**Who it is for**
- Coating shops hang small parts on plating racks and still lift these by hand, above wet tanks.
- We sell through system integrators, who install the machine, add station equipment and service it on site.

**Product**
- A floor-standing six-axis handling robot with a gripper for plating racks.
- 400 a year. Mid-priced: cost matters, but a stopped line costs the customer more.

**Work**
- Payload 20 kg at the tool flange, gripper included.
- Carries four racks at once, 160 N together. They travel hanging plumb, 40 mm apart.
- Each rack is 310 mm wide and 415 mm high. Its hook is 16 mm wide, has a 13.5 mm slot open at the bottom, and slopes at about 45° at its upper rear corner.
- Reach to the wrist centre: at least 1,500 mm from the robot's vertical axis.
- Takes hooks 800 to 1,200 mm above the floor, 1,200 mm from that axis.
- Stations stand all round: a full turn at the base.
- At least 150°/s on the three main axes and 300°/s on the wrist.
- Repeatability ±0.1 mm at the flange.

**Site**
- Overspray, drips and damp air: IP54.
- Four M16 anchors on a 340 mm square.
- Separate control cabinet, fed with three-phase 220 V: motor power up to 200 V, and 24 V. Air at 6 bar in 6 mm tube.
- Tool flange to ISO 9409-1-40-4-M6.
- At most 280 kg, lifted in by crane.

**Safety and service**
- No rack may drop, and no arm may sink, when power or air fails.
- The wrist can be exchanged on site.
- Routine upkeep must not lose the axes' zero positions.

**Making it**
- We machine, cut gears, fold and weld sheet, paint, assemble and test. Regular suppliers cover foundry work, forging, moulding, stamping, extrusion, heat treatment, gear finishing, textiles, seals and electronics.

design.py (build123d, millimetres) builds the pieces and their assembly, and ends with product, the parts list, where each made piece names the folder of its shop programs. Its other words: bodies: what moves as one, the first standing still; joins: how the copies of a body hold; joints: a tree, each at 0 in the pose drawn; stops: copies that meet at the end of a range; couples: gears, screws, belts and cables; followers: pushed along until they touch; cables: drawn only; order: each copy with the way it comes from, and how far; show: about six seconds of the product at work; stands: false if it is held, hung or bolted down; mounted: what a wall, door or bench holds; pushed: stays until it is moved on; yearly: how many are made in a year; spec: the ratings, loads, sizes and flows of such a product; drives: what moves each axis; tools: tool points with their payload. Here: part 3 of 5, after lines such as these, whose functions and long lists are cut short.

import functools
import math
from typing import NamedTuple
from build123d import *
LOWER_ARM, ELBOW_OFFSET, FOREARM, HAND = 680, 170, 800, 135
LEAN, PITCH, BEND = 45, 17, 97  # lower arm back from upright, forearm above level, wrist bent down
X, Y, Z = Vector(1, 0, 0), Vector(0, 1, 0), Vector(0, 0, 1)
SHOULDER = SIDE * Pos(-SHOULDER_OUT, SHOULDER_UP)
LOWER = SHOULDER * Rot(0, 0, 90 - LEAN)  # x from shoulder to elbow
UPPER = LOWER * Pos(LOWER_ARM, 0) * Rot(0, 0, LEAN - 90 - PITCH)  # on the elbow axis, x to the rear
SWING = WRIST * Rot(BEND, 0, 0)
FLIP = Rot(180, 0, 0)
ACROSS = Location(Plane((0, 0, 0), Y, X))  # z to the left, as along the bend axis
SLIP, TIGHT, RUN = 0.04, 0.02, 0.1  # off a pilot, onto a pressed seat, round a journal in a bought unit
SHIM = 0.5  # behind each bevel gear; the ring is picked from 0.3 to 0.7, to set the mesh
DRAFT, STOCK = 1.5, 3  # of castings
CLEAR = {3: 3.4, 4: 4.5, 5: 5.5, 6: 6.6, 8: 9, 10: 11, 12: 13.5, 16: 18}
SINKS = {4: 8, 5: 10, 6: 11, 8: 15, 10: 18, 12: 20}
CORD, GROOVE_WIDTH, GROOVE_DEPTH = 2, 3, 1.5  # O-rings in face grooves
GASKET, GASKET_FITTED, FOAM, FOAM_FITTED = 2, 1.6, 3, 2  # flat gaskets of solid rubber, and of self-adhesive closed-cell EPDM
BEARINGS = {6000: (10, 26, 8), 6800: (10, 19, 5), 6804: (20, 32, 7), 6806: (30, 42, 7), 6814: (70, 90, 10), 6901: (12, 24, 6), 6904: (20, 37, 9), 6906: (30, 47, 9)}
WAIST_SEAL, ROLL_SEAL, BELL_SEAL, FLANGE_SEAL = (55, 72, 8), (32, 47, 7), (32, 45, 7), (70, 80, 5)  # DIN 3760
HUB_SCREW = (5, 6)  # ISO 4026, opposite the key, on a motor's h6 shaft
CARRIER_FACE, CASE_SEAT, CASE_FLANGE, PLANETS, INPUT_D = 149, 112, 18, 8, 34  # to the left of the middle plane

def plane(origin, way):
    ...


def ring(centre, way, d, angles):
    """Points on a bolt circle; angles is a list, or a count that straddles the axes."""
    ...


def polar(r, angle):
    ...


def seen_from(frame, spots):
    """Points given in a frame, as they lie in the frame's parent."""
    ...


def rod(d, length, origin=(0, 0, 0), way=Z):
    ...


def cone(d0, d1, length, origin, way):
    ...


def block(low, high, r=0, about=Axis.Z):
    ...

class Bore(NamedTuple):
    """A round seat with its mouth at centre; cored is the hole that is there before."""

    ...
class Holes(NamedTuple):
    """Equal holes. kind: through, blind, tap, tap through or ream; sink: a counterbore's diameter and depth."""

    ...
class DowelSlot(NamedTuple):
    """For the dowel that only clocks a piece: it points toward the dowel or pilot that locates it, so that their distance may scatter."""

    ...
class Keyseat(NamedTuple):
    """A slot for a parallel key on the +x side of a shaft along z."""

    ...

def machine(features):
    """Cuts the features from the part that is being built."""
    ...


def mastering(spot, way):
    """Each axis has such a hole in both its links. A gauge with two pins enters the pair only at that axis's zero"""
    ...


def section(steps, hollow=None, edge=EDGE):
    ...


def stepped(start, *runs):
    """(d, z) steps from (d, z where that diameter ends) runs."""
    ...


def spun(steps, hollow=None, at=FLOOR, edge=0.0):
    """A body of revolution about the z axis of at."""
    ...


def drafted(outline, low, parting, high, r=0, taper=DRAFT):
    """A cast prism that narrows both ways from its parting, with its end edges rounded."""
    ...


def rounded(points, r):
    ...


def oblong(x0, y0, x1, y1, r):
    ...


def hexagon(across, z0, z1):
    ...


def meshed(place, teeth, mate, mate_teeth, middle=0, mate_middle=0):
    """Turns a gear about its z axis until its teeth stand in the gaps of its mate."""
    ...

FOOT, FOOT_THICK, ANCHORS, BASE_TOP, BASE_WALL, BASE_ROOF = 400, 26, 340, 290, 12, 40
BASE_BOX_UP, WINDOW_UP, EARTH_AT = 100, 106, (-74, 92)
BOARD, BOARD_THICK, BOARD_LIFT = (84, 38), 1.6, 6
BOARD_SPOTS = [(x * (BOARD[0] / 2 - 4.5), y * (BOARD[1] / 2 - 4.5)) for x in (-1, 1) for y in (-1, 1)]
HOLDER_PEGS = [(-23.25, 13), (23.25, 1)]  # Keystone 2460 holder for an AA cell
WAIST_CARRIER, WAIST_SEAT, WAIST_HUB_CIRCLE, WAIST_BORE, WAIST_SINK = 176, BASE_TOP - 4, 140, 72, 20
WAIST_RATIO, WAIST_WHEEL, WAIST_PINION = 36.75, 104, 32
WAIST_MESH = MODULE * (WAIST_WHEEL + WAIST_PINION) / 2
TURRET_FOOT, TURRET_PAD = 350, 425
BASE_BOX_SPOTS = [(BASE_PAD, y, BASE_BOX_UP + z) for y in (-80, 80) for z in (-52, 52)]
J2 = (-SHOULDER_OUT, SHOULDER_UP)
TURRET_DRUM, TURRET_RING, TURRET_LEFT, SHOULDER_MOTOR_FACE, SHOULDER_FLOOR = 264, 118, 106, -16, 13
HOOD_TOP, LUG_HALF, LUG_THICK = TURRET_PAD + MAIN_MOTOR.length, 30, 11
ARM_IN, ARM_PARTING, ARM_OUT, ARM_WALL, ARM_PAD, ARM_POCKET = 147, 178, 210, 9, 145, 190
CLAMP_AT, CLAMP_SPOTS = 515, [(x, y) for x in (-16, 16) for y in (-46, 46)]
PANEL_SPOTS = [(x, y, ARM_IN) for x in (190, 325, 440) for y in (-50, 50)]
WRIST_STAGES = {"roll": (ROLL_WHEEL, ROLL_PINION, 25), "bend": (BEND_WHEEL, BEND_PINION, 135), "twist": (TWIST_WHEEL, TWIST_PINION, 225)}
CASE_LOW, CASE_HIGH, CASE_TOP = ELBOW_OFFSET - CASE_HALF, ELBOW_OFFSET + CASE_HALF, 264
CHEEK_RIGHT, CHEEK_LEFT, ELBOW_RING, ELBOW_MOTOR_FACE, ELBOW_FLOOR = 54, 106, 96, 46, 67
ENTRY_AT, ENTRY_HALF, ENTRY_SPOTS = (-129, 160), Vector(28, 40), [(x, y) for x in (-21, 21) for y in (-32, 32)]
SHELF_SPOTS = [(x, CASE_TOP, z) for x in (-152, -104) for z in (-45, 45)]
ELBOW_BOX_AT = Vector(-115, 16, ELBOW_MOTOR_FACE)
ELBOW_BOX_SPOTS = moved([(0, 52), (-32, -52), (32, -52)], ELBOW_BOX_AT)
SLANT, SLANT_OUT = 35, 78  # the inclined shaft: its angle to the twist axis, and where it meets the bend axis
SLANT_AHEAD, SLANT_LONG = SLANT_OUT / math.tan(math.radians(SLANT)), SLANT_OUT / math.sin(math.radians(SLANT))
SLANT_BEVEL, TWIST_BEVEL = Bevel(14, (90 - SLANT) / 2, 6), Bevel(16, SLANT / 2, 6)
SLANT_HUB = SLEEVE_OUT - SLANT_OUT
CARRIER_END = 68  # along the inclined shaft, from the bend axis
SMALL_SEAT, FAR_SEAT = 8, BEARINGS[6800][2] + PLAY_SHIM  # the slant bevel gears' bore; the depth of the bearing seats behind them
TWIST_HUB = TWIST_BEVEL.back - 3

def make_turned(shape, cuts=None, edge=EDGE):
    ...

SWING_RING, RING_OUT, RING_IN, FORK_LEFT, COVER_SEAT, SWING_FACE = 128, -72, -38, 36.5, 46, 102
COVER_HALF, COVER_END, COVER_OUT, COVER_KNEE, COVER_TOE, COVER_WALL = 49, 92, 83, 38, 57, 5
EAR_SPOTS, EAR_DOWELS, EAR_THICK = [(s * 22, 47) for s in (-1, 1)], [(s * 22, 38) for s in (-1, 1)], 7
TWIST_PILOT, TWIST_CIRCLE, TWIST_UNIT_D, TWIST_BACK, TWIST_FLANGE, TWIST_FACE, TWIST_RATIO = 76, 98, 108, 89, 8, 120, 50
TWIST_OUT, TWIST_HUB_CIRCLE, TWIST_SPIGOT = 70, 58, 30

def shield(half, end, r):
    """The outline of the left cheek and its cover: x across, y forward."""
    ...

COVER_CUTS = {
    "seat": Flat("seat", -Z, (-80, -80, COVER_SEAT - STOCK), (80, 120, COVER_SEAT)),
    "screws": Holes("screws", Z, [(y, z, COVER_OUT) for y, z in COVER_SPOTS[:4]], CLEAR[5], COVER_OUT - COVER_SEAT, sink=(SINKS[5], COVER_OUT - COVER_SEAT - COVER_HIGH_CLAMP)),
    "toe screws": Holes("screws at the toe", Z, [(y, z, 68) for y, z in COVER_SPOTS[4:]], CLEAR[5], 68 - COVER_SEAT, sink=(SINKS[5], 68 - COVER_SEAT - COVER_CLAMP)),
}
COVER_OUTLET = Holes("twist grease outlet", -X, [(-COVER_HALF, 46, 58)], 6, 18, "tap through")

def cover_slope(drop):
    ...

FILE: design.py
@functools.cache
def cover_room():
    """The cover's core, with its print"""
    low = COVER_SEAT - STOCK
    with BuildPart() as room:
        add(drafted(rounded([(-14, -36), (14, -36), (14, -26), (33, -6), (33, 62), (22, 70), (22, 87), (-22, 87), (-22, 70), (-33, 62), (-33, -6), (-14, -26)], 4), low - 15, low, COVER_OUT - COVER_WALL, taper=2))
        split(bisect_by=cover_slope(COVER_WALL + 0.5), keep=Keep.BOTTOM)
    return room.part


@functools.cache
def cover_casting():
    """Drawn in the frame ACROSS; its face slopes with the inclined shaft."""
    low = COVER_SEAT - STOCK
    with BuildPart() as cover:
        add(drafted(shield(COVER_HALF, COVER_END, 12), low, low, COVER_OUT, taper=2))
        split(bisect_by=cover_slope(0), keep=Keep.BOTTOM)
        fillet([e for e in cover.edges() if e.bounding_box().min.Z > COVER_TOE - 2], 3)
        add(cover_room(), mode=Mode.SUBTRACT)
    return cover.part


def make_slant_cover():
    with BuildPart() as cover:
        add(cover_casting())
        machine([*COVER_CUTS.values(), COVER_OUTLET])
    return cover.part


# The carrier of the inclined shaft: z along that shaft, from the bend axis
INCLINE = Pos(SLANT_OUT, 0, 0) * Rot(0, -SLANT, 0)
CARRIER_START, CARRIER_HALF, CARRIER_WIDE, EAR_HALF, EAR_ENDS = -SLANT_HUB, 12, 13, 28, (33, 53.5)
EAR_WAY = Vector(math.cos(math.radians(SLANT)), 0, -math.sin(math.radians(SLANT)))
EAR_CORNERS = seen_from(INCLINE.inverse(), [(COVER_SEAT + x, 0, EAR_ENDS[end]) for x, end in ((0, 0), (EAR_THICK, 0), (EAR_THICK, 1), (0, 1))])
CARRIER_CUTS = {
    "rear": Bore("rear bearing seat", -Z, (0, 0, CARRIER_START), BEARINGS[6800][1], FAR_SEAT),
    "way": Bore("shaft way", -Z, (0, 0, CARRIER_START + FAR_SEAT), 16.5, CARRIER_END - CARRIER_START - FAR_SEAT, fit=False),
    "front": Bore("front bearing seat", Z, (0, 0, CARRIER_END), BEARINGS[6800][1], 5, 16.5),
    "ears": Holes("ear screws", EAR_WAY, seen_from(INCLINE.inverse(), [(COVER_SEAT + EAR_THICK, y, z) for y, z in EAR_SPOTS]), CLEAR[5], EAR_THICK),
    "dowels": Holes("dowels", EAR_WAY, seen_from(INCLINE.inverse(), [(COVER_SEAT + EAR_THICK, y, z) for y, z in EAR_DOWELS]), 4, EAR_THICK, "ream"),
}


def make_shaft_carrier():
    with BuildPart() as carrier:
        add(block((-CARRIER_HALF, -CARRIER_WIDE, CARRIER_START), (CARRIER_HALF, CARRIER_WIDE, CARRIER_END)))
        extrude(Face(Wire.make_polygon(EAR_CORNERS)), EAR_HALF, both=True)
        machine(CARRIER_CUTS.values())
    return carrier.part


# ---------------------------------------------------------------- twist unit and tool flange, drawn in the frame SWING
TWIST_THREADS = Holes("output", Z, ring((0, 0, TWIST_FACE), Z, TWIST_HUB_CIRCLE, 8), 4, 6.5, "tap")
TWIST_GEAR_SEAT = SLANT_AHEAD + TWIST_BEVEL.front + SHIM
TWIST_GEAR_KEY = Keyseat(10, 3, 8, SLANT_AHEAD + (TWIST_HUB + TWIST_BEVEL.front) / 2)


def make_twist_case():
    with BuildPart() as case:
        revolve(section(stepped(TWIST_BACK, (TWIST_PILOT - SLIP, SWING_FACE), (TWIST_UNIT_D, SWING_FACE + TWIST_FLANGE)),
                        stepped(TWIST_BACK, (14 + RUN, 95), (50, 103.5), (TWIST_OUT + 4 + RUN, 108.1), (TWIST_OUT + RUN, SWING_FACE + TWIST_FLANGE)), 0.3), Axis.Z)
        machine([Holes("case", Z, ring((0, 0, SWING_FACE + TWIST_FLANGE), Z, TWIST_CIRCLE, 8), CLEAR[4], TWIST_FLANGE)])
    return case.part


def make_twist_output():
    with BuildPart() as output:
        revolve(section(stepped(103.6, (TWIST_OUT + 4, 108), (TWIST_OUT, TWIST_FACE), (TWIST_SPIGOT - SLIP, TWIST_FACE + 3)), edge=0.3), Axis.Z)
        machine([TWIST_THREADS])
    return output.part


def make_twist_input():
    with BuildPart() as generator:
        revolve(section(stepped(SLANT_AHEAD + TWIST_HUB, (10 + TIGHT, TWIST_GEAR_SEAT), (14, 95.1), (49, 103.4)), edge=0.3), Axis.Z)
        machine([TWIST_GEAR_KEY])
    return generator.part


SEAL_RING_BACK = SWING_FACE + TWIST_FLANGE
SEAL_RING_SHAPE = (stepped(SWING_FACE + 1, (116, SEAL_RING_BACK + 4), (88, SEAL_RING_BACK + 8)),
                   stepped(SWING_FACE + 1, (TWIST_UNIT_D + SLIP, SEAL_RING_BACK), (FLANGE_SEAL[1], SEAL_RING_BACK + 6), (74, SEAL_RING_BACK + 8)))
SEAL_RING_CUTS = {"screws": Holes("screws", Z, ring((0, 0, SEAL_RING_BACK + 4), Z, TWIST_CIRCLE, 8), CLEAR[4], 4)}

TOOL_CIRCLE, TOOL_RECESS, TOOL_RIM, TOOL_DOWEL = 40, 25, 50, 6  # ISO 9409-1-40-4-M6
FLANGE_SHAPE = stepped(TWIST_FACE, (78, HAND - 6), (TOOL_RIM - 0.02, HAND)), stepped(TWIST_FACE, (TWIST_SPIGOT, TWIST_FACE + 3.5), (20, HAND - 6), (TOOL_RECESS, HAND))
FLANGE_CUTS = {
    "screws": Holes("screws", Z, ring((0, 0, HAND - 6), Z, TWIST_HUB_CIRCLE, 8), CLEAR[4], HAND - 6 - TWIST_FACE, sink=(7.5, 4.5)),
    "tool": Holes("tool threads", Z, ring((0, 0, HAND), Z, TOOL_CIRCLE, 4), 6, HAND - TWIST_FACE, "tap through"),
    "dowel": Holes("dowel hole", Z, ring((0, 0, HAND), Z, TOOL_CIRCLE, (0,)), TOOL_DOWEL, 7, "ream"),
}
FLANGE_MASTERING = mastering((-39, 0, TWIST_FACE + 4.5), -X)  # opposite the dowel


def make_seal_ring():
    return make_turned(SEAL_RING_SHAPE, SEAL_RING_CUTS)


def make_tool_flange():
    return make_turned(FLANGE_SHAPE, {**FLANGE_CUTS, "mastering": FLANGE_MASTERING})


# ---------------------------------------------------------------- gripper, drawn in the frames SWING and GRIPPER
ADAPTER_D, ADAPTER_FACE, POST_PILOT, POST_CIRCLE, POST_FLANGE, POST_D, POST_END, WEDGE_PILOT = 92, 146, 26, 76, 6, 38, 205, 20
GRIPPER_ANGLE, GRIPPER_HALF, WEDGE_HALF = 34, 32, 36
GRIPPER_IN_SWING = Pos(0, 4, 240) * Rot(-GRIPPER_ANGLE, 0, 0)
GRIPPER = SWING * GRIPPER_IN_SWING  # z along the air cylinder
CYLINDER_LONG, CYLINDER_BORE, CYLINDER_ROD, HEAD_THICK = 70, 50, 20, 12
STROKE, SPARE_STROKE = 20, 5  # the clamp bar meets the hooks with stroke to spare, so that the whole force of the piston bears on them
CYLINDER_SPOTS = [(x, y) for x in (-25, 25) for y in (-25, 25)]
ROD_END = CYLINDER_LONG + STROKE + 4
CLAW_THICK, CLAW_SPOTS = 8, (-14, 14)
HANGER_AT, HANGER_DROP, BAR_LONG, CLAMP_BAR_D = 253, -32, 156, 14
# The hanger bar is a flat blade that stands upright while the racks hang plumb: x to the rear, y up, z along it
PUSH_SLOPE = BEND - PITCH - GRIPPER_ANGLE  # of the cylinder, below level
BLADE_IN_JAW = Pos(HANGER_DROP, HANGER_AT) * Rot(0, 0, -90 - PUSH_SLOPE)
BLADE_THICK, BLADE_FOOT, BLADE_SHOULDER, BLADE_SEAT, BLADE_TOP, BLADE_CHAMFER, BLADE_LEAD = 12, -17, 14, 17, 22, 2.5, 30
BLADE_TAPER, CLAW_SOLE = math.tan(math.radians(BLADE_LEAD)), BLADE_FOOT - 8
# Its ridge and the flanks of its notches lead in a hook that stands up to 4 off, across or along; seated, the hook has 1.5 of play across and 2 along.
HOOK_WIDE, HOOK_PLAY, HOOK_SHOULDER, NOTCH_WIDE, RACK_PITCH = 16, 1.5, 22, 18, 40
HOOKS_AT = [RACK_PITCH * (k - 1.5) for k in range(4)]
# Each hook has a roller of its own, which gives 0.5 under its 290 N and presses it onto the blade's top and rear flank. That holds 3.7 N m without friction;
# a harder swing ends within 3 degrees, with the blade across the slot, and the roller sets the rack plumb again
ROLLER_BORE, ROLLER_D, ROLLER_WIDE, ROLLER_SQUEEZE = 13.5, 24, 18, 0.5
CLAMP_BAR_AT = HANGER_AT - HOOK_SHOULDER - ROLLER_D / 2 + ROLLER_SQUEEZE
# Two bushes take the 37 N m of the clamp bar's offset, 510 N each, so that the piston rod only pushes
GUIDES_AT, GUIDE_THICK, GUIDE_HALF, GUIDE_SPOTS, BUSH_D = (98, 171), 15, 18, (-12, 12), 23
PORTS, PORT_THREAD = (12, 54), 9.7  # to close and to open; G1/8
PUSH_D, PUSH_BLOCK_LONG, PUSH_BLOCK_HALF = 20, 22, 9
PUSH_END = CLAMP_BAR_AT - PUSH_BLOCK_LONG + 10
POST_DOWEL = (14.5, 0, POST_END)
POST_ROOT, POST_FILLET = (POST_D / 2, ADAPTER_FACE + POST_FLANGE), 4  # r, z: where the post meets its flange

ADAPTER_SHAPE = stepped(HAND - 4, (TOOL_RECESS - SLIP, HAND), (ADAPTER_D, ADAPTER_FACE)), stepped(HAND - 4, (16, ADAPTER_FACE - 4), (POST_PILOT, ADAPTER_FACE))
ADAPTER_CUTS = {
    "screws": Holes("flange screws", Z, ring((0, 0, ADAPTER_FACE), Z, TOOL_CIRCLE, 4), CLEAR[6], ADAPTER_FACE - HAND, sink=(SINKS[6], 6.5)),
    "slot": DowelSlot("dowel slot", Z, (TOOL_CIRCLE / 2, 0, ADAPTER_FACE), (0, 0, ADAPTER_FACE), TOOL_DOWEL, ADAPTER_FACE - HAND),
    "post": Holes("post screws", Z, ring((0, 0, ADAPTER_FACE), Z, POST_CIRCLE, 4), 6, ADAPTER_FACE - HAND, "tap through"),
}
POST_SHAPE = stepped(ADAPTER_FACE - 3, (POST_PILOT - SLIP, ADAPTER_FACE), (ADAPTER_D, ADAPTER_FACE + POST_FLANGE), (POST_D, POST_END), (WEDGE_PILOT - SLIP, POST_END + 4)), None
POST_CUTS = {
    "screws": Holes("screws", Z, ring((0, 0, ADAPTER_FACE + POST_FLANGE), Z, POST_CIRCLE, 4), CLEAR[6], POST_FLANGE),
    "wedge": Holes("wedge screw", Z, [(0, 0, POST_END + 4)], 12, 28, "tap"),
    "dowel": Holes("dowel hole", Z, [POST_DOWEL], 4, 7, "ream"),
}
GRIPPER_WAY = Vector(0, *polar(1, 90 - GRIPPER_ANGLE))
WEDGE_EDGES = seen_from(GRIPPER_IN_SWING, [(0, WEDGE_HALF, 0), (0, -WEDGE_HALF, 0)])
WEDGE_OUTLINE = [(-WEDGE_HALF, POST_END), (WEDGE_EDGES[0].Y, POST_END), *((p.Y, p.Z) for p in WEDGE_EDGES), (-WEDGE_HALF, 250)]
WEDGE_SCREW_SEAT = POST_END + 16
WEDGE_CUTS = {
    "pilot": Bore("post pilot", -Z, (0, 0, POST_END), WEDGE_PILOT, 5),
    "dowel": Holes("dowel hole", -Z, [POST_DOWEL], 4, 7, "ream"),
    "screw": Holes("post screw", -Z, [(0, 0, POST_END + 5)], CLEAR[12], 14),
    "sink": Bore("room for the screw's head", Z, (0, 0, 252), SINKS[12], 252 - WEDGE_SCREW_SEAT, fit=False),
    "clip": Holes("hose clip screw", -X, [(-GRIPPER_HALF, 8, POST_END + 8)], 4, 8, "tap"),
    "cylinder": Holes("cylinder screws", GRIPPER_WAY, seen_from(GRIPPER_IN_SWING, [(*p, 0) for p in CYLINDER_SPOTS]), 5, 11, "tap"),
}


def make_gripper_wedge():
    with BuildPart() as wedge:
        extrude(rounded(WEDGE_OUTLINE, 1).moved(ACROSS), GRIPPER_HALF, both=True)
        machine(WEDGE_CUTS.values())
    return wedge.part


def make_gripper_adapter():
    return make_turned(ADAPTER_SHAPE, ADAPTER_CUTS)


def make_gripper_post():
    with BuildPart() as post:
        revolve(section(*POST_SHAPE), Axis.Z)
        fillet(post.edges().filter_by(GeomType.CIRCLE).sort_by_distance((POST_ROOT[0], 0, POST_ROOT[1]))[0], POST_FILLET)
        machine(POST_CUTS.values())
    return post.part

def make_cylinder_barrel():
    with BuildPart() as barrel:
        extrude(oblong(-GRIPPER_HALF, -GRIPPER_HALF, GRIPPER_HALF, GRIPPER_HALF, 5), CYLINDER_LONG)
        with Locations((0, 0, CYLINDER_LONG / 2)), PolarLocations(GRIPPER_HALF, 4), Locations((0, -11), (0, 11)):
            Box(8, 5, CYLINDER_LONG, mode=Mode.SUBTRACT)  # slots for the reed switches
        add([rod(12, 22, (0, GRIPPER_HALF - 2, PORTS[1]), Y), rod(9, 12, (0, GRIPPER_HALF + 14, PORTS[1]), -Z)])  # a push-in tee
        add(rod(PORT_THREAD, 6, (0, GRIPPER_HALF, PORTS[0]), -Y), mode=Mode.SUBTRACT)
        add(spun(stepped(10, (CYLINDER_BORE, 24 + STROKE + SPARE_STROKE), (CYLINDER_ROD + RUN, CYLINDER_LONG))), mode=Mode.SUBTRACT)
        machine([Holes("screws", Z, [(*p, CYLINDER_LONG) for p in CYLINDER_SPOTS], CLEAR[5], CYLINDER_LONG)])
    return barrel.part


def make_check_valve():
    """Screwed into the closing port, it keeps the air in the cylinder until the opening line pilots it."""
    with BuildPart() as valve:
        add([rod(PORT_THREAD, 5, way=-Z), hexagon(13, 0, 5), spun(stepped(5, (15, 21), (11, 26)), edge=0.5), rod(9, 13, (0, 0, 14), -Y)])
    return valve.part


def make_cylinder_rod():
    with BuildPart() as piston:
        revolve(section(stepped(10 + STROKE, (CYLINDER_BORE - RUN, 24 + STROKE), (CYLINDER_ROD, ROD_END), (10, ROD_END + 14))), Axis.Z)
    return piston.part


HEAD_CUTS = {
    "rod": Holes("rod way", Z, [(0, 0, CYLINDER_LONG + HEAD_THICK)], CYLINDER_ROD + 2, HEAD_THICK),
    "screws": Holes("cylinder screws", Z, [(*p, CYLINDER_LONG + HEAD_THICK) for p in CYLINDER_SPOTS], CLEAR[5], HEAD_THICK),
    **{f"claw {s}": Holes("claw screws", X * s, [(s * GRIPPER_HALF, y, CYLINDER_LONG + HEAD_THICK / 2) for y in CLAW_SPOTS], 6, 14, "tap") for s in (-1, 1)},
}
HEAD_OUTLINE = (-GRIPPER_HALF, -WEDGE_HALF, GRIPPER_HALF, WEDGE_HALF, 2)


def make_gripper_head():
    with BuildPart() as head:
        extrude(oblong(*HEAD_OUTLINE).moved(Pos(0, 0, CYLINDER_LONG)), HEAD_THICK)
        machine(HEAD_CUTS.values())
    return head.part


CLAW_TOE, CLAW_HEEL = ((p.X, p.Y) for p in seen_from(BLADE_IN_JAW, [(-15, CLAW_SOLE), (8, CLAW_SOLE)]))
CLAW_OUTLINE = [(-30, CYLINDER_LONG - 4), (30, CYLINDER_LONG - 4), (30, 100), (18, 205), (30, 222), (26, 250), CLAW_TOE, CLAW_HEEL, (CLAW_HEEL[0], 196), (-30, 176)]
GUIDE_OUTLINE = (-GRIPPER_HALF, -GUIDE_HALF, GRIPPER_HALF, GUIDE_HALF, 2)
GUIDE_CUTS = {
    "bush": Bore("bush seat", Z, (0, 0, GUIDE_THICK), BUSH_D, GUIDE_THICK + 1),
    **{f"claw {s}": Holes("claw screws", X * s, [(s * GRIPPER_HALF, y, GUIDE_THICK / 2) for y in GUIDE_SPOTS], 5, 10, "tap") for s in (-1, 1)},
}


def make_rod_guide():
    with BuildPart() as guide:
        extrude(oblong(*GUIDE_OUTLINE), GUIDE_THICK)
        machine(GUIDE_CUTS.values())
    return guide.part


def blade_window(stock=0):
    """In the claw; stock is what is left on its walls."""
    half = (BLADE_THICK + RUN) / 2 - stock
    return oblong(-half, BLADE_FOOT + stock, half, BLADE_TOP + 2 * RUN - stock, BLADE_CHAMFER - stock).moved(BLADE_IN_JAW)


def claw_outline(stock=0):
    """x across the gripper, y along it."""
    with BuildSketch() as claw:
        add(rounded(CLAW_OUTLINE, 8))
        with Locations((HANGER_DROP, CLAMP_BAR_AT - STROKE / 2)):
            SlotCenterToCenter(STROKE + 2, CLAMP_BAR_D + 0.5, 90, mode=Mode.SUBTRACT)
        with Locations((0, 143)):
            SlotOverall(54, 22, 90, mode=Mode.SUBTRACT)
        with Locations(*[(y, CYLINDER_LONG + HEAD_THICK / 2) for y in CLAW_SPOTS]):
            Circle(CLEAR[6] / 2, mode=Mode.SUBTRACT)
        add(blade_window(stock), mode=Mode.SUBTRACT)
    return claw.face()


CLAW_SCREW_HOLE = Holes("hanger screw", Vector(*polar(1, 180 - PUSH_SLOPE)), seen_from(BLADE_IN_JAW, [(0, CLAW_SOLE, CLAW_THICK / 2)]), CLEAR[4], BLADE_FOOT - CLAW_SOLE + 1)
CLAW_HOLES = Holes("guide screws", Z, [(y, z + GUIDE_THICK / 2, CLAW_THICK) for y in GUIDE_SPOTS for z in GUIDES_AT], CLEAR[5], CLAW_THICK)


def make_claw():
    with BuildPart() as claw:
        extrude(claw_outline(), CLAW_THICK, dir=Z)
        machine([CLAW_SCREW_HOLE, CLAW_HOLES])
    return claw.part


HANGER_THREADS = Holes("claw screws", -Y, [(0, BLADE_FOOT, s * (GRIPPER_HALF + CLAW_THICK / 2)) for s in (-1, 1)], 4, 10, "tap")
CLAMP_BAR_SHAPE = stepped(-BAR_LONG / 2, (CLAMP_BAR_D - SLIP, BAR_LONG / 2)), None
PUSH_ROD_SHAPE = stepped(ROD_END, (PUSH_D - SLIP, PUSH_END)), None
TOMMY_HOLE = Holes("tommy hole", Y, [(0, PUSH_D / 2, 150)], 6, PUSH_D)  # to tighten it on the piston rod
PUSH_ROD_CUTS = {"piston": Holes("piston rod thread", -Z, [(0, 0, ROD_END)], 10, 17, "tap"), "block": Holes("block screw", Z, [(0, 0, PUSH_END)], 8, 17, "tap")}
PUSH_BLOCK_OUTLINE = (HANGER_DROP - 13, PUSH_END, 12, PUSH_END + PUSH_BLOCK_LONG - 1, 3)
PUSH_BLOCK_CUTS = {
    "bar": Holes("clamp bar", Z, [(HANGER_DROP, CLAMP_BAR_AT, PUSH_BLOCK_HALF)], CLAMP_BAR_D, 2 * PUSH_BLOCK_HALF, "ream"),
    "screw": Holes("rod screw", Y, [(0, PUSH_BLOCK_OUTLINE[3], 0)], CLEAR[8], PUSH_BLOCK_LONG - 1),
    "set screw": Holes("set screw", -X, [(PUSH_BLOCK_OUTLINE[0], CLAMP_BAR_AT, 0)], HUB_SCREW[0], 7, "tap through"),
}


def make_push_block():
    with BuildPart() as push_block:
        extrude(oblong(*PUSH_BLOCK_OUTLINE), PUSH_BLOCK_HALF, both=True)
        machine(PUSH_BLOCK_CUTS.values())
    return push_block.part


def make_hanger_bar():
    half, mouth = BLADE_THICK / 2, NOTCH_WIDE / 2 + (BLADE_TOP - BLADE_SEAT) * BLADE_TAPER
    flank = [(half - BLADE_CHAMFER, BLADE_FOOT), (half, BLADE_FOOT + BLADE_CHAMFER), (half, BLADE_SHOULDER), (half - (BLADE_TOP - BLADE_SHOULDER) * BLADE_TAPER, BLADE_TOP)]
    with BuildPart() as blade:
        with BuildSketch():
            Polygon(*flank, *((-x, y) for x, y in flank[::-1]), align=None)
        extrude(amount=BAR_LONG / 2, both=True)
        with BuildSketch(Plane.ZY), Locations(*[(z, 0) for z in HOOKS_AT]):
            Polygon((-NOTCH_WIDE / 2, BLADE_SEAT), (NOTCH_WIDE / 2, BLADE_SEAT), (mouth, BLADE_TOP), (-mouth, BLADE_TOP), align=None)
        extrude(amount=half, both=True, mode=Mode.SUBTRACT)
        machine([HANGER_THREADS])
    return blade.part


def make_clamp_bar():
    return make_turned(CLAMP_BAR_SHAPE)


def make_push_rod():
    return make_turned(PUSH_ROD_SHAPE, {**PUSH_ROD_CUTS, "tommy": TOMMY_HOLE})


RACK_WIDE, RACK_HIGH, RACK_DROP, RACK_WIRE, RACK_GRID, RACK_PART = 310, 415, 140, 7, (7, 10), 30
HOOK_FRONT, HOOK_REAR, HOOK_MOUTH, HOOK_TOP, HOOK_FLARE, RACK_STEM, RACK_CRANK, RACK_MIDDLE = -18, 19, -22, 24, 3, 12, -66, 4


def make_rack():
    """A plating rack with its parts, drawn as the hanger bar is. The blade comes in from behind, over the stem's crank, and rises into the head's slot."""
    front, rear, throat, top = -BLADE_THICK / 2 - HOOK_PLAY, BLADE_THICK / 2, BLADE_FOOT + BLADE_CHAMFER, -RACK_DROP
    shoulder = Vector(*polar(1, PUSH_SLOPE))
    with BuildSketch() as hook:
        Polygon((HOOK_FRONT, RACK_CRANK - RACK_STEM), (RACK_MIDDLE + RACK_STEM / 2, RACK_CRANK - RACK_STEM), (RACK_MIDDLE + RACK_STEM / 2, RACK_CRANK),
                (front - HOOK_FLARE, RACK_CRANK), (front - HOOK_FLARE, HOOK_MOUTH), (front, throat), (front, BLADE_SEAT), (rear, BLADE_SEAT), (rear, throat), (rear + HOOK_FLARE, HOOK_MOUTH),
                (HOOK_REAR, HOOK_MOUTH), (HOOK_REAR, HOOK_TOP), (HOOK_FRONT, HOOK_TOP), align=None)
        split(bisect_by=Plane(shoulder * HOOK_SHOULDER, z_dir=-shoulder))
        fillet([v for v in hook.vertices() if v.Y > 0], 1.5)
        fillet(hook.vertices().group_by(Axis.Y)[0].sort_by(Axis.X)[0], RACK_STEM)
    with BuildSketch() as frame:
        with Locations((0, top - RACK_HIGH / 2)):
            RectangleRounded(RACK_WIDE, RACK_HIGH, 18)
            RectangleRounded(RACK_WIDE - 2 * RACK_WIRE, RACK_HIGH - 2 * RACK_WIRE, 11, mode=Mode.SUBTRACT)
            with GridLocations(41, 0, RACK_GRID[0], 1):
                Rectangle(3, RACK_HIGH - 2)
            with Locations((0, RACK_HIGH / 2 - 28)):
                Rectangle(RACK_WIDE - 2, 4)
        with Locations((0, top + 3)), GridLocations(41, 0, RACK_GRID[0], 1):
            Rectangle(3, 12)
        with Locations((0, top - 1)):
            Rectangle(RACK_STEM, RACK_CRANK - top, align=(Align.CENTER, Align.MIN))
    cap = spun([(RACK_PART, -5), (RACK_PART, 3), (RACK_PART - 10, 8)], [(RACK_PART - 3, -5), (RACK_PART - 3, 2), (12, 5), (12, 8)])
    with BuildPart() as rack:
        extrude(hook.face(), HOOK_WIDE / 2, both=True)
        extrude(frame.face().moved(Pos(RACK_MIDDLE, 0)), 3, both=True)
        add([cap.moved(Pos(RACK_MIDDLE + 41 * (i - RACK_GRID[0] // 2), top - 62 - 35 * j)) for i in range(RACK_GRID[0]) for j in range(RACK_GRID[1])])
    return rack.part


# ---------------------------------------------------------------- boxes, clamps and fittings
SHEET, SHEET_RADIUS, RELIEF, CORNER_GAP = 1.5, 1.5, 0.5, 0.3
FOLD, SEAM = SHEET + SHEET_RADIUS + RELIEF, SHEET + CORNER_GAP  # from a box's edge to the flat of a wall
BOX_DEEP, RIM_LAP = 110, 3  # the pillars' length sets how far a box's rim sinks into its gasket, which is so much wider on each side
TRAY_DEEP = BOX_DEEP + SHEET - FOAM_FITTED
HATCH_AT, HATCH_LAND, LID_WIDE, LID_THICK, CLINCH_HOLE, STANDOFF_D = 56, 14, 102, 2, 5.4, 4.2


class Tray(NamedTuple):
    """A folded box: its floor lies on z = 0, and three flaps stand up from it; the fourth, on +y, is folded off the one on +x, and has a hatch."""

    long: float
    wide: float
    lid_screws: int  # along each side
    holes: list  # x, y, d
    windows: list  # x, y, long, wide
    flap_holes: list = []  # the flap's angle, how far along it from its middle, d

    def flap(self, angle, along=0):
        """On the outside of a flap, level with the hatch's middle: x along it, z inward."""
        return Rot(0, 0, angle) * Location(plane(((self.wide if angle % 180 else self.long) / 2, along, HATCH_AT), -X))

    @property
    def hatch(self):
        return self.flap(90) * FLIP

    @property
    def lid_long(self):
        return self.long - 2 * (SHEET + SHEET_RADIUS)

    @property
    def nuts(self):
        spots = [((self.lid_long - HATCH_LAND) * (k / (self.lid_screws - 1) - 0.5), s * (LID_WIDE - HATCH_LAND) / 2, 0) for k in range(self.lid_screws) for s in (-1, 1)]
        return Holes("clinch nuts", Z, spots, 4, SHEET + 2, "tap through")

    @property
    def opening(self):
        x, y = self.lid_long / 2 - HATCH_LAND, LID_WIDE / 2 - HATCH_LAND
        return oblong(-x, -y, x, y, 6)

    @property
    def cutouts(self):
        """Each opening in the flaps, as a face on the outside, with its flap's angle."""
        rounds = [(angle, self.flap(angle, along), d) for angle, along, d in self.flap_holes] + [(90, self.hatch * Pos(p), CLINCH_HOLE) for p in self.nuts.spots]
        return [(90, self.opening.moved(self.hatch)), *((angle, Face(Wire.make_circle(d / 2)).moved(place)) for angle, place, d in rounds)]


class Socket(NamedTuple):
    """A heavy-duty bulkhead housing, at up in the base's box: the pitch of its screws, and the length of its cut-out."""

    up: float
    pitch: float
    window: float

    @property
    def threads(self):
        return Holes("flange", Z, [(x * self.pitch / 2, y, 0) for x in (-1, 1) for y in (-16, 16)], 4, 8, "tap through")


UNION, UNION_AT = 14, (-70, -22)  # the air inlet, M14 x 1
POWER_SOCKET, SIGNAL_SOCKET = Socket(38, 130, 112), Socket(-38, 83, 65)  # sizes 24 B and 10 B, with 19 between their levers
# The base's box is wired in place: the crimped cores are snapped into the sockets through the hatch on top. The battery board hangs under that lid on a long lead,
# so the cell comes out with the lid, away from the motor poles, and is changed while the cabinet feeds the encoders.
BASE_BOX = Tray(180, 128, 3,
                [*((y, z - BASE_BOX_UP, CLEAR[5]) for _, y, z in BASE_BOX_SPOTS), *((x, y + s.up, CLEAR[4]) for s in (POWER_SOCKET, SIGNAL_SOCKET) for x, y, _ in s.threads.spots), (*UNION_AT, UNION + 0.5)],
                [(0, s.up, s.window, 35) for s in (POWER_SOCKET, SIGNAL_SOCKET)])
BOARD_THREADS = Holes("standoffs", Z, [(*p, 0) for p in BOARD_SPOTS], 3, BOARD_LIFT + LID_THICK, "tap through")  # their screws are set with thread sealant
# The elbow's box has its hatch in front, the junction block on its rear flap, and the valve box's connector on its floor.
GROMMET_HOLE, GROMMET_SPOTS, JUNCTION_SPOT, JUNCTION = 24, [(270, 42), (180, 3)], (270, -10), (68, 80, 28)
JUNCTION_THREADS = Holes("feet", -Z, [(x, 0, SHEET) for x in (-26, 26)], 4, 10, "tap")
CONNECTOR_AT, CONNECTOR_THREADS = 30, Holes("flange", Z, [(x, y, 0) for x in (-8.75, 8.75) for y in (-35, 35)], 3, 8, "tap through")  # a heavy-duty housing of size 10 A
CONNECTOR_GLAND, CONNECTOR_WAY = Vector(22, -37, -35), Vector(0.8, -0.6)
ELBOW_BOX_IN_UPPER = Pos(ELBOW_BOX_AT - Z * (BOX_DEEP + SHEET)) * Rot(0, 0, 90)
ELBOW_BOX = Tray(124, 92, 2,
                 [*((p.X, p.Y, CLEAR[5]) for p in seen_from(ELBOW_BOX_IN_UPPER.inverse(), ELBOW_BOX_SPOTS)), *((CONNECTOR_AT + x, y, CLEAR[3]) for x, y, _ in CONNECTOR_THREADS.spots)],
                 [(CONNECTOR_AT, 0, 24, 57.5)],
                 [*((*spot, GROMMET_HOLE) for spot in GROMMET_SPOTS), *((JUNCTION_SPOT[0], JUNCTION_SPOT[1] + x, CLEAR[4]) for x, _, _ in JUNCTION_THREADS.spots)])
# The leads in the rear grommet and in the lower one: x, y, diameter
WRIST_LEADS = {f"{axis} {lead}": (*polar(r, 120 * (k - 1) + turn), d) for k, axis in enumerate(WRIST_STAGES) for lead, r, turn, d in (("motor", 5.4, 0, 7), ("encoder", 7.6, 60, 5))}
ELBOW_LEADS = {"motor": (5, 0, 9), "encoder": (-3.5, 4.5, 6), "air": (-3.5, -4.5, 6)}


def make_tray(tray):
    """Its four seams are welded shut."""
    with BuildSketch() as fold:
        add(oblong(0, 0, 20, 20, SHEET + SHEET_RADIUS))
        add(oblong(SHEET, SHEET, 20, 20, SHEET_RADIUS), mode=Mode.SUBTRACT)
        Rectangle(2 * FOLD, 2 * FOLD, mode=Mode.INTERSECT)
    half = Vector(tray.long, tray.wide) / 2
    with BuildPart() as box:
        add(block((FOLD - half.X, FOLD - half.Y, 0), (half.X - FOLD, half.Y - SEAM, SHEET)))
        for turn, out, along in ((0, half.X, half.Y), (180, half.X, half.Y), (270, half.Y, half.X)):
            extrude(fold.face().moved(Rot(0, 0, turn) * Location(Plane((out, 0, 0), -X, Y))), along - FOLD, both=True)
            add(block((out - SHEET, SEAM - along, FOLD), (out, along - SEAM, TRAY_DEEP)).moved(Rot(0, 0, turn)))
        extrude(fold.face().moved(Pos(half + Z * FOLD) * Rot(0, 0, 180)), TRAY_DEEP - FOLD, dir=Z)
        add(block((SEAM - half.X, half.Y - SHEET, SEAM), (half.X - FOLD, half.Y, TRAY_DEEP)))
        add([*(rod(d, SHEET, (x, y, 0)) for x, y, d in tray.holes), *(block((x - a / 2, y - b / 2, 0), (x + a / 2, y + b / 2, SHEET), 2) for x, y, a, b in tray.windows),
             *(Solid.extrude(face, Vector(*polar(-SHEET, angle))) for angle, face in tray.cutouts)], mode=Mode.SUBTRACT)
    return box.part


def rim_gasket_outline(tray):
    with BuildSketch() as gasket:
        RectangleRounded(tray.long + 2 * RIM_LAP, tray.wide + 2 * RIM_LAP, RIM_LAP)
        RectangleRounded(tray.long - 2 * (SHEET + RIM_LAP), tray.wide - 2 * (SHEET + RIM_LAP), RIM_LAP, mode=Mode.SUBTRACT)
    return gasket.face()


def lid_outline(tray, standoffs=()):
    with BuildSketch() as lid:
        RectangleRounded(tray.lid_long, LID_WIDE, 5)
        with Locations(*tray.nuts.spots):
            Circle(CLEAR[4] / 2, mode=Mode.SUBTRACT)
        for spot in standoffs:
            with Locations(spot):
                Circle(STANDOFF_D / 2, mode=Mode.SUBTRACT)
    return lid.face()


def lid_gasket_outline(tray):
    return (lid_outline(tray) - tray.opening).face()


def make_blank(outline, thick):
    with BuildPart() as blank:
        extrude(outline, thick, dir=Z)
    return blank.part


def make_rim_gasket(tray):
    return make_blank(rim_gasket_outline(tray), FOAM)


def make_lid_gasket(tray):
    return make_blank(lid_gasket_outline(tray), FOAM)


def make_lid(tray, standoffs=()):
    return make_blank(lid_outline(tray, standoffs), LID_THICK)


def make_clinch_nut():
    with BuildPart() as nut:
        add(spun(stepped(-0.9, (CLINCH_HOLE, 0), (7.9, 2)), stepped(-0.9, (4, 2))))
    return nut.part


def make_base_connector_box():
    return make_tray(BASE_BOX)


def make_elbow_connector_box():
    return make_tray(ELBOW_BOX)


def make_junction_block():
    """Keyed plugs on a carrier, facing the hatch: the arm's two cables branch here to the motors and the valve box"""
    long, wide, high = JUNCTION
    with BuildPart() as junction:
        with BuildSketch(Plane.XY.offset(SHEET)):
            RectangleRounded(long, wide, 3)
        extrude(amount=high)
        with Locations((0, 0, SHEET + high)), GridLocations(0, wide / 3, 1, 2):
            Box(long, 2, high, mode=Mode.SUBTRACT)  # between its three rows of 16 poles
        machine([JUNCTION_THREADS])
    return junction.part


def make_tool_connector():
    """The bulkhead housing and the hood that is latched onto it are one solid"""
    with BuildPart() as connector:
        add([block((-14.5, -40.5, -8), (14.5, 40.5, 0), 4), block((-14, -31, -24), (14, 31, -8), 4), block((-11, -28, 0), (11, 28, 10), 2)])
        add(drafted(oblong(-14.5, -31.5, 14.5, 31.5, 5), -48, -22, -22, 3))
        add(rod(16, 24, CONNECTOR_GLAND, -CONNECTOR_WAY))
        machine([CONNECTOR_THREADS])
    return connector.part


def make_air_union():
    with BuildPart() as union:
        add([hexagon(17, -8, 0), spun(stepped(-11, (11, -8), (UNION, 18)))])
        add(rod(6, 29, (0, 0, -11)), mode=Mode.SUBTRACT)
    return union.part


def make_union_nut():
    with BuildPart() as nut:
        add(hexagon(17, 0, 5))
        add(rod(UNION, 5), mode=Mode.SUBTRACT)
    return nut.part


TERMINAL = 1


def make_earth_lug():
    """A crimped ring terminal, whose barrel points to +y"""
    with BuildPart() as lug:
        add([rod(12, TERMINAL), block((-2.5, 0, 0), (2.5, 10, TERMINAL)), rod(5, 9, (0, 8, 2.6), Y)])
        add(rod(6.4, TERMINAL), mode=Mode.SUBTRACT)
    return lug.part


def make_grommet(leads):
    """It closes round each lead."""
    with BuildPart() as grommet:
        add(spun(stepped(-2, (GROMMET_HOLE + 4, 0), (GROMMET_HOLE, SHEET), (GROMMET_HOLE + 2, SHEET + 2)), edge=0.8))
        add([rod(d, SHEET + 4, (x, y, -2)) for x, y, d in leads.values()], mode=Mode.SUBTRACT)
    return grommet.part


def make_bulkhead_socket(size):
    flange, body = size.pitch / 2 + 5, size.pitch / 2 - 5
    with BuildPart() as socket:
        add([block((-flange, -21.5, -8), (flange, 21.5, 0), 4), block((-body, -21.5, -29), (body, 21.5, -8), 4), block((7.5 - body, -15, 0), (body - 7.5, 15, 14), 2)])
        add([block((s * (body - 14) - 7, -28.5, -27), (s * (body - 14) + 7, 28.5, -13), 3, Axis.Y) for s in (-1, 1)])  # locking levers
        add(block((3.5 - body, -18, -29), (body - 3.5, 18, -16), 3), mode=Mode.SUBTRACT)
        machine([size.threads])
    return socket.part


def make_battery_board():
    """Backs the six encoders up from one lithium cell"""
    with BuildPart() as board:
        with BuildSketch():
            Rectangle(*BOARD)
            with Locations(*BOARD_SPOTS):
                Circle(1.6, mode=Mode.SUBTRACT)
            with Locations(*HOLDER_PEGS):
                Circle(1.3, mode=Mode.SUBTRACT)
        extrude(amount=BOARD_THICK)
    return board.part


def make_board_spacer():
    with BuildPart() as spacer:
        add(spun(stepped(0, (STANDOFF_D, BOARD_THREADS.depth)), stepped(0, (BOARD_THREADS.d, BOARD_THREADS.depth))))
    return spacer.part


CONDUIT, SADDLE_THICK, SADDLE_LONG, SADDLE_HALF, SADDLE_RADIUS = 46, 2, 58, 60, 3
SADDLE_HIGH = CONDUIT - 2


def make_conduit_saddle():
    """Presses the conduit onto the lower arm."""
    t, r, half, high = SADDLE_THICK, SADDLE_RADIUS, CONDUIT / 2, SADDLE_HIGH
    with BuildSketch() as hat:
        Polygon((-SADDLE_HALF, 0), (-half, 0), (-half, high), (half, high), (half, 0), (SADDLE_HALF, 0), (SADDLE_HALF, t), (half + t, t), (half + t, high + t), (-half - t, high + t), (-half - t, t), (-SADDLE_HALF, t), align=None)
        fillet([v for v in hat.vertices() if abs(v.X) < 2 * half and round(v.Y) in (t, high)], r)
        fillet([v for v in hat.vertices() if (round(abs(v.X)), round(v.Y)) in ((half, 0), (half + t, high + t))], r + t)
    with BuildPart() as saddle:
        extrude(hat.face().moved(ACROSS), SADDLE_LONG / 2, both=True)
        add([rod(CLEAR[6], t, (*p, 0)) for p in CLAMP_SPOTS], mode=Mode.SUBTRACT)
    return saddle.part


ENTRY_HIGH, ENTRY_SEAT, ENTRY_WAY, ENTRY_RING, ENTRY_RING_AT = 16, 7, (-16.5, -33, 16.5, 14, 9), 45, 2.2
# An O-ring seals on the conduit's end, and a barb catches its next corrugation
ENTRY_SOCKET = [(CONDUIT + d, ENTRY_HIGH + z) for d, z in (*stepped(0, (0.5, ENTRY_RING_AT - 1.4), (3, ENTRY_RING_AT + 1.4), (0.5, 4.5), (-1.5, 5.5)), (0.5, 8))]


def entry_gasket_outline():
    with BuildSketch() as gasket:
        RectangleRounded(2 * ENTRY_HALF.X, 2 * ENTRY_HALF.Y, 5)
        add(oblong(*ENTRY_WAY), mode=Mode.SUBTRACT)
        with Locations(*ENTRY_SPOTS):
            Circle(CLEAR[4] / 2, mode=Mode.SUBTRACT)
    return gasket.face()


def make_entry_gasket():
    return make_blank(entry_gasket_outline(), GASKET)


def make_conduit_entry():
    with BuildPart() as entry:
        with BuildSketch():
            RectangleRounded(2 * ENTRY_HALF.X, 2 * ENTRY_HALF.Y, 5)
        extrude(amount=ENTRY_HIGH)
        extrude(oblong(*ENTRY_WAY), ENTRY_HIGH - 3, mode=Mode.SUBTRACT)
        add(cone(CONDUIT + 8, CONDUIT + 6, 8, (0, 0, ENTRY_HIGH), Z))
        add([rod(CONDUIT - 8, 30), spun(ENTRY_SOCKET)], mode=Mode.SUBTRACT)
        machine([Holes("screws", Z, [(*p, ENTRY_HIGH) for p in ENTRY_SPOTS], CLEAR[4], ENTRY_HIGH, sink=(SINKS[4] + 0.5, ENTRY_HIGH - ENTRY_SEAT))])
    return entry.part


# The valve box stands on its shelf: x to the rear, y to the right, z up.
SHELF_IN_UPPER = Pos(0, CASE_TOP) * Rot(-90, 0, 0)
SHELF = UPPER * SHELF_IN_UPPER
SHELF_OUTLINE, SHELF_THICK = (-190, -70, 24, 70, 8), 5
SHELF_HOLES = [(x, -z) for x, _, z in SHELF_SPOTS]
VALVE_SPOTS, BOX_SPOTS, WASHER = [(-10, y) for y in (-45, 45)], [(x, y) for x in (-178, 12) for y in (-58, 58)], (5.3, 15, 1.2)  # ISO 7093
SHELF_THREADS = {name: Holes(f"{name} screws", Z, [(*p, SHELF_THICK) for p in spots], 5, SHELF_THICK, "tap through") for name, spots in (("valve", VALVE_SPOTS), ("box", BOX_SPOTS))}
VALVE_BOX, BOX_WALL, BOX_HIGH, LID_HIGH, HINGES = (-194, -75, 32, 75), 3, 96, 30, (-146, -12)
BOX_RIM = SHELF_THICK + BOX_HIGH
FRONT_GLANDS, REAR_GLAND = [(30, 74, 10), (0, 68, 8), (-16, 68, 8)], (48, 62, 14)  # y, z, bore
REGULATOR_AT = (-74, VALVE_BOX[3], 78)
REGULATOR_THREADS = Holes("back", -Y, [(x, 0, 0) for x in (-12, 12)], 4, 9, "tap")


def shelf_outline():
    with BuildSketch() as shelf:
        add(oblong(*SHELF_OUTLINE))
        with Locations(*SHELF_HOLES):
            Circle(CLEAR[5] / 2, mode=Mode.SUBTRACT)
    return shelf.face()


def make_shelf():
    with BuildPart() as shelf:
        extrude(shelf_outline(), SHELF_THICK, dir=Z)
        machine(SHELF_THREADS.values())
    return shelf.part


def make_valve_box():
    x0, y0, x1, y1 = VALVE_BOX
    with BuildPart() as box:
        add(drafted(oblong(x0, y0, x1, y1, 9), SHELF_THICK, BOX_RIM, BOX_RIM, 3, 0.2))
        add([block((x - 14, y0 - 2, BOX_RIM - 18), (x + 14, y0 + 1, BOX_RIM - 1)) for x in HINGES] + [rod(7, 30, (x - 15, y0 - 4.5, BOX_RIM - 4), X) for x in HINGES])
        add([rod(5, 2, (x + s, y0 - 1.5, BOX_RIM - 13), -Y) for x in HINGES for s in (-7, 7)])
        add([block((x - 8, y1 - 1, BOX_RIM - 26), (x + 8, y1 + 6, BOX_RIM - 1), 2, Axis.X) for x in HINGES])  # toggle latches
        add([rod(d + 7, 16, (x0 + 1, y, z), -X) for y, z, d in FRONT_GLANDS] + [rod(REAR_GLAND[2] + 8, 18, (x1 - 1, *REAR_GLAND[:2]), X)])
        add([block((x0 + BOX_WALL, y0 + BOX_WALL, SHELF_THICK + BOX_WALL), (x1 - BOX_WALL, y1 - BOX_WALL, BOX_RIM), 6),
             *(rod(d + 1, 30, (x0 + 10, y, z), -X) for y, z, d in FRONT_GLANDS), rod(REAR_GLAND[2] + 1, 30, (x1 - 10, *REAR_GLAND[:2]), X),
             *(rod(CLEAR[5], 2 * SHELF_THICK, (*p, 0)) for p in BOX_SPOTS + VALVE_SPOTS), *(rod(SINKS[5] + 1, 2 * SHELF_THICK, (*p, 0)) for p in SHELF_HOLES),
             *(rod(CLEAR[4], 10, Vector(REGULATOR_AT) + p, -Y) for p in REGULATOR_THREADS.spots), rod(9, 10, (-110, y1, 70), -Y)], mode=Mode.SUBTRACT)
    return box.part


def make_valve_lid():
    """Latched shut."""
    x0, y0, x1, y1 = VALVE_BOX
    with BuildPart() as lid:
        add(drafted(oblong(x0 - 2, y0 - 2, x1 + 2, y1 + 2, 11), BOX_RIM, BOX_RIM, BOX_RIM + LID_HIGH, 5, 2))
        add([block((x - 14, y0 - 4, BOX_RIM), (x + 14, y0, BOX_RIM + 20)) for x in HINGES] + [block((x - 10, y1, BOX_RIM), (x + 10, y1 + 6, BOX_RIM + 20), 2, Axis.X) for x in HINGES])
        add([rod(5, 3, (x + s, y0 - 3, BOX_RIM + 14), -Y) for x in HINGES for s in (-7, 7)])
        add(block((x0 + BOX_WALL, y0 + BOX_WALL, BOX_RIM), (x1 - BOX_WALL, y1 - BOX_WALL, BOX_RIM + LID_HIGH - BOX_WALL), 6), mode=Mode.SUBTRACT)
    return lid.part


def make_solenoid_valve():
    """On its sub-base"""
    x, floor = VALVE_SPOTS[0][0], SHELF_THICK + BOX_WALL
    with BuildPart() as valve:
        add([block((x - 14, -54, floor), (x + 14, 54, floor + 8), 3), block((x - 50, -12, floor + 8), (x + 12, 12, floor + 40), 2), block((x - 84, -11, floor + 10), (x - 50, 11, floor + 38), 3)])
        add([rod(CLEAR[5], 20, (*p, 0)) for p in VALVE_SPOTS], mode=Mode.SUBTRACT)
    return valve.part


def make_regulator():
    """Filter bowl below, knob above, gauge in front."""
    with BuildPart() as regulator:
        add(block((-20, 0, -20), (20, 40, 20), 4))
        add(spun([(8, -92), (10, -80), (26, -76), (34, -66), (36, -20), (30, 20), (30, 26), (27, 26), (27, 52), (22, 55)], at=Pos(0, 20)))
        add([rod(30, 14, (0, 40, 2), Y), rod(14, 68, (-34, 20, 0), X)])
        add(rod(25, 2, (0, 54, 2), -Y), mode=Mode.SUBTRACT)
        machine([REGULATOR_THREADS])
    return regulator.part


THROTTLE_HIGH = 14


def make_throttle():
    """A twin flow control valve on the forearm: z up, x along the arm."""
    with BuildPart() as throttle:
        add(block((-13, -15, 0), (13, 15, THROTTLE_HIGH), 3))
        add([rod(11, 42, (-21, y, 7), X) for y in (-9, 9)] + [rod(7, 9, (0, y, THROTTLE_HIGH)) for y in (-10, 10)])
        add([rod(CLEAR[4], THROTTLE_HIGH), *(rod(6.2, 42, (-21, y, 7), X) for y in (-9, 9))], mode=Mode.SUBTRACT)
    return throttle.part


WRIST_LINES = {"closing": (-9, 6), "opening": (9, 6), "switches": (-21, 8)}  # across, diameter


def make_hose_clip():
    """Holds the three lines at each end of their free loop over the wrist: z up, x along the lines."""
    with BuildPart() as clip:
        add(block((-6, -28, 0), (6, 15, THROTTLE_HIGH), 3))
        add([rod(CLEAR[4], THROTTLE_HIGH), *(rod(d, 12, (-6, y, 7), X) for y, d in WRIST_LINES.values())], mode=Mode.SUBTRACT)
    return clip.part


BUNDLE = {"closing": (3.1, -3.1), "opening": (3.1, 3.1), "switches": (-3.3, 0)}  # the lines, where they are tied together


def make_cable_tie():
    with BuildPart() as tie:
        add(spun(stepped(-2, (17, 2)), stepped(-2, (15, 2))))
        add(block((-3, 8, -3), (3, 12, 3), 1))
    return tie.part


# ---------------------------------------------------------------- the jacket
CLOTH = 1
SLEEVE_ROWS = [(-118, -70, 70, 250), (-90, -94, 94, 255), (-50, -120, 120, 262), (-10, -130, 134, 266), (40, -122, 140, 268), (140, -98, 116, 270), (200, -86, 100, 268), (260, -82, 93, 266), (360, -82, 87, 264), (455, -84, 84, 262)]  # x, y0, y1, top
PANEL_START, SLEEVE_STEP, SLEEVE_FLARE, HEM, CUFF_WIDE = 175, 14, 3, 8, 20
HOOD_SIDE, HOOD_SEAM, HOOD_PLEATS = -CASE_SEAT, -34, 13
HOOD_LEVELS = [  # z, depth of the pleats, plan
    (335, 20, [(-305, -158), (-100, -154), (44, -152), (184, -140), (298, -90), (310, 34), (246, 186), (58, 274), (-110, 346), (-286, 338), (-338, 138), (-342, -62)]),
    (425, 18, [(-301, -149), (-102, -143), (40, -141), (174, -131), (280, -84), (292, 32), (232, 174), (52, 262), (-112, 336), (-281, 329), (-331, 135), (-336, -61)]),
    (515, 12, [(-298, -141), (-105, -133), (32, -131), (146, -123), (228, -78), (240, 28), (198, 152), (42, 244), (-114, 325), (-274, 319), (-323, 131), (-330, -60)]),
    (605, 6, [(-290, -134), (-112, -126), (18, -123), (120, -115), (186, -72), (198, 24), (166, 126), (26, 216), (-118, 308), (-260, 305), (-310, 124), (-319, -58)]),
    (HOOD_TOP, 0, [(-250, -126), (-122, -120), (2, -116), (100, -108), (160, -66), (170, 20), (138, 100), (8, 175), (-125, 258), (-222, 256), (-262, 110), (-266, -54)]),
]
SKIRT_TOP, SKIRT_PLEATS, SKIRT_NECK = BASE_TOP - 12, 14, 203.1
SKIRT_OPENING = 96  # each way, at the rear, for the plugs and the waist's stop
SKIRT_LEVELS = [(20, 24, 330), (150, 15, 312), (218, 8, 225), (SKIRT_TOP - 14, 0, SKIRT_NECK / 2 + 0.5), (SKIRT_TOP, 0, SKIRT_NECK / 2)]  # z, depth of the pleats, radius


def sleeve_row(x):
    for a, b in zip(SLEEVE_ROWS, SLEEVE_ROWS[1:]):
        if x <= b[0]:
            return [u + (v - u) * (x - a[0]) / (b[0] - a[0]) for u, v in zip(a[1:], b[1:])]


def sleeve_arch(x, out):
    """Points across the sleeve at x, out from its inside; its folds run aslant and fade toward the cuff."""
    y0, y1, top = sleeve_row(x)
    fold = 5 * min(1, (SLEEVE_ROWS[-1][0] - x) / 220)
    widths = [row[1] - row[0] for row in (sleeve_row(x - SLEEVE_STEP), (y0, y1))]
    aside, points = out * math.hypot(1, (widths[1] - widths[0]) / 2 / SLEEVE_STEP), []
    for k in range(17):
        c, s = polar(1, 180 * k / 16)
        full = (c**4 + s**4) ** -0.25
        wave = math.sin(x / 13 + 3.2 * c + math.sin(x / 47)) * fold
        half = (y1 - y0) / 2 + aside + 0.4 * fold * math.sin(x / 17) + SLEEVE_FLARE * (1 - s * full)
        points.append(Vector(x, (y0 + y1) / 2 + half * c * full, ARM_IN + (top - ARM_IN + out + wave * s * s) * abs(s) * full))
    return points


def sleeve_arches(out):
    start, end = SLEEVE_ROWS[0][0], SLEEVE_ROWS[-1][0]
    count = round((end - start) / SLEEVE_STEP)
    rows = [sleeve_arch(start + (end - start) * k / count, out) for k in range(count + 1)]
    return [Edge.make_spline(row, parameters=list(range(len(row)))) for row in rows]


def make_jacket_sleeve():
    rims = [Wire([inner, outer, *(Edge.make_line(inner @ t, outer @ t) for t in (0, 1))]) for inner, outer in zip(sleeve_arches(0), sleeve_arches(CLOTH))]
    with BuildPart() as sleeve:
        add(Solid.make_loft(rims))
    return sleeve.part


def make_jacket_cuff():
    """A band sewn round the sleeve's end."""
    end, rims = SLEEVE_ROWS[-1][0], []
    for x in (end - CUFF_WIDE, end - CUFF_WIDE / 2, end):
        inner, outer = (Edge.make_spline(row, parameters=list(range(len(row)))) for row in (sleeve_arch(x - 1, out) for out in (CLOTH - 0.2, CLOTH + 1.5)))
        rims.append(Wire([inner, outer, *(Edge.make_line(inner @ t, outer @ t) for t in (0, 1))]))
    with BuildPart() as cuff:
        add(Solid.make_loft(rims))
    return cuff.part


def panel_outline():
    """The flat inner side of the sleeve."""
    xs = (PANEL_START, 200, 260, 360, SLEEVE_ROWS[-1][0])
    with BuildSketch() as panel:
        Polygon(*[(x, sleeve_row(x)[0] - HEM) for x in xs], *[(x, sleeve_row(x)[1] + HEM) for x in xs[::-1]], align=None)
        with Locations(*[p[:2] for p in PANEL_SPOTS]):
            Circle(CLEAR[5] / 2, mode=Mode.SUBTRACT)
    return panel.face()


def make_jacket_panel():
    with BuildPart() as panel:
        extrude(panel_outline(), CLOTH, dir=Z)
    return panel.part


def pleated(plan, z, depth, pleats, out):
    """A level outline through the plan's points, with pleats that stand outward."""
    line = Edge.make_spline([Vector(x, y, z) for x, y in plan], periodic=True, parameters=list(range(len(plan) + 1)))
    count, points = 6 * pleats, []
    for k in range(count):
        u = len(plan) * k / count
        at, ahead = (Vector(line.geom_adaptor().Value(v)) for v in (u, u + 0.001))
        points.append(at + (ahead - at).normalized().cross(Z) * (out + depth * math.sin(math.pi * k / 6) ** 2))
    return Wire([Edge.make_spline(points, periodic=True, parameters=list(range(count + 1)))])


def hood_body(out):
    return Solid.make_loft([pleated(plan, z + out * (z == HOOD_TOP), depth, HOOD_PLEATS, out * (0.6 if z == HOOD_TOP else 1.1)) for z, depth, plan in HOOD_LEVELS])


@functools.cache
def hood_cloth():
    """Hangs over the turret and its motors."""
    return hood_body(CLOTH) - hood_body(0)


def make_jacket_hood():
    """The front part, open toward the shoulder's hub."""
    with BuildPart() as hood:
        add(hood_cloth())
        split(bisect_by=Plane((HOOD_SEAM, 0, 0), z_dir=-X))
        split(bisect_by=Plane((0, HOOD_SIDE, 0), z_dir=Y))
    return hood.part


def make_jacket_cape():
    with BuildPart() as cape:
        add(hood_cloth())
        split(bisect_by=Plane((HOOD_SEAM, 0, 0), z_dir=X))
    return cape.part


def skirt_body(out):
    line = [Vector(r, z) for z, _, r in SKIRT_LEVELS]
    normals = [(b - a).normalized().cross(Z) for a, b in zip(line, line[1:])]
    mitres = [X, *((u + v) / (1 + u.dot(v)) for u, v in zip(normals, normals[1:])), X]
    return Solid.make_loft([pleated([polar(r, a) for a in range(-90, 270, 15)], z + out * m.Y, depth, SKIRT_PLEATS, out * m.X) for (z, depth, r), m in zip(SKIRT_LEVELS, mitres)], ruled=True)


@functools.cache
def skirt_cloth():
    return skirt_body(CLOTH) - skirt_body(0)


def make_jacket_skirt():
    """The front half."""
    with BuildPart() as skirt:
        add(skirt_cloth())
        split(bisect_by=Plane.YZ.offset(-0.02), keep=Keep.BOTTOM)
    return skirt.part


def make_jacket_flap(side):
    with BuildPart() as flap:
        add(skirt_cloth())
        split(bisect_by=Plane.YZ.offset(0.02))
        split(bisect_by=Plane(Y * side * SKIRT_OPENING, z_dir=Y * side))
    return flap.part


def make_jacket_left_flap():
    return make_jacket_flap(-1)


def make_jacket_right_flap():
    return make_jacket_flap(1)


def make_jacket_loop():
    """Ties the hood to the turret's lug"""
    with BuildPart() as loop:
        with BuildSketch(Plane.XY.offset(HOOD_TOP)), Locations((J2[0], 0)):
            RectangleRounded(2 * LUG_HALF + 3, 2 * LUG_THICK + 3, 1.6)
            Rectangle(2 * LUG_HALF, 2 * LUG_THICK, mode=Mode.SUBTRACT)
        extrude(amount=-20)
    return loop.part


def make_jacket_strap():
    """Half on the skirt's neck and half on the base"""
    inside = [(SKIRT_NECK + 2 * CLOTH + 0.7, SKIRT_TOP - 10), (SKIRT_NECK + 2 * CLOTH, SKIRT_TOP + 0.1), (SKIRT_NECK - 0.1, SKIRT_TOP + 1), (SKIRT_NECK - 0.75, SKIRT_TOP + 10)]
    with BuildPart() as strap:
        add(spun([(d + 3, z) for d, z in inside], inside))
    return strap.part


# ---------------------------------------------------------------- where the drives stand
def facing(frame, spot, way, lift=0.0):
    return frame * Location(plane(Vector(spot) + way * lift, way))


def o_ring_place(frame, groove):
    return facing(frame, groove.centre, groove.way, CORD / 2 - GROOVE_DEPTH)


WAIST_UNIT = Pos(0, 0, WAIST_SEAT)

WAIST_MOTOR = Pos(WAIST_MESH, 0, TURRET_PAD) * Rot(0, 180, 0)
WAIST_ROTOR = meshed(WAIST_MOTOR, WAIST_PINION, WAIST_UNIT, WAIST_WHEEL)
SHOULDER_MOTOR = SHOULDER * Pos(0, 0, SHOULDER_MOTOR_FACE) * Rot(0, 0, -90)
SHOULDER_CASE, SHOULDER_CARRIER = SHOULDER * Pos(0, 0, CARRIER_FACE), LOWER * Pos(0, 0, CARRIER_FACE)
ELBOW_DRIVE = UPPER * Pos(0, 0, ELBOW_MOTOR_FACE) * Rot(0, 0, 180)
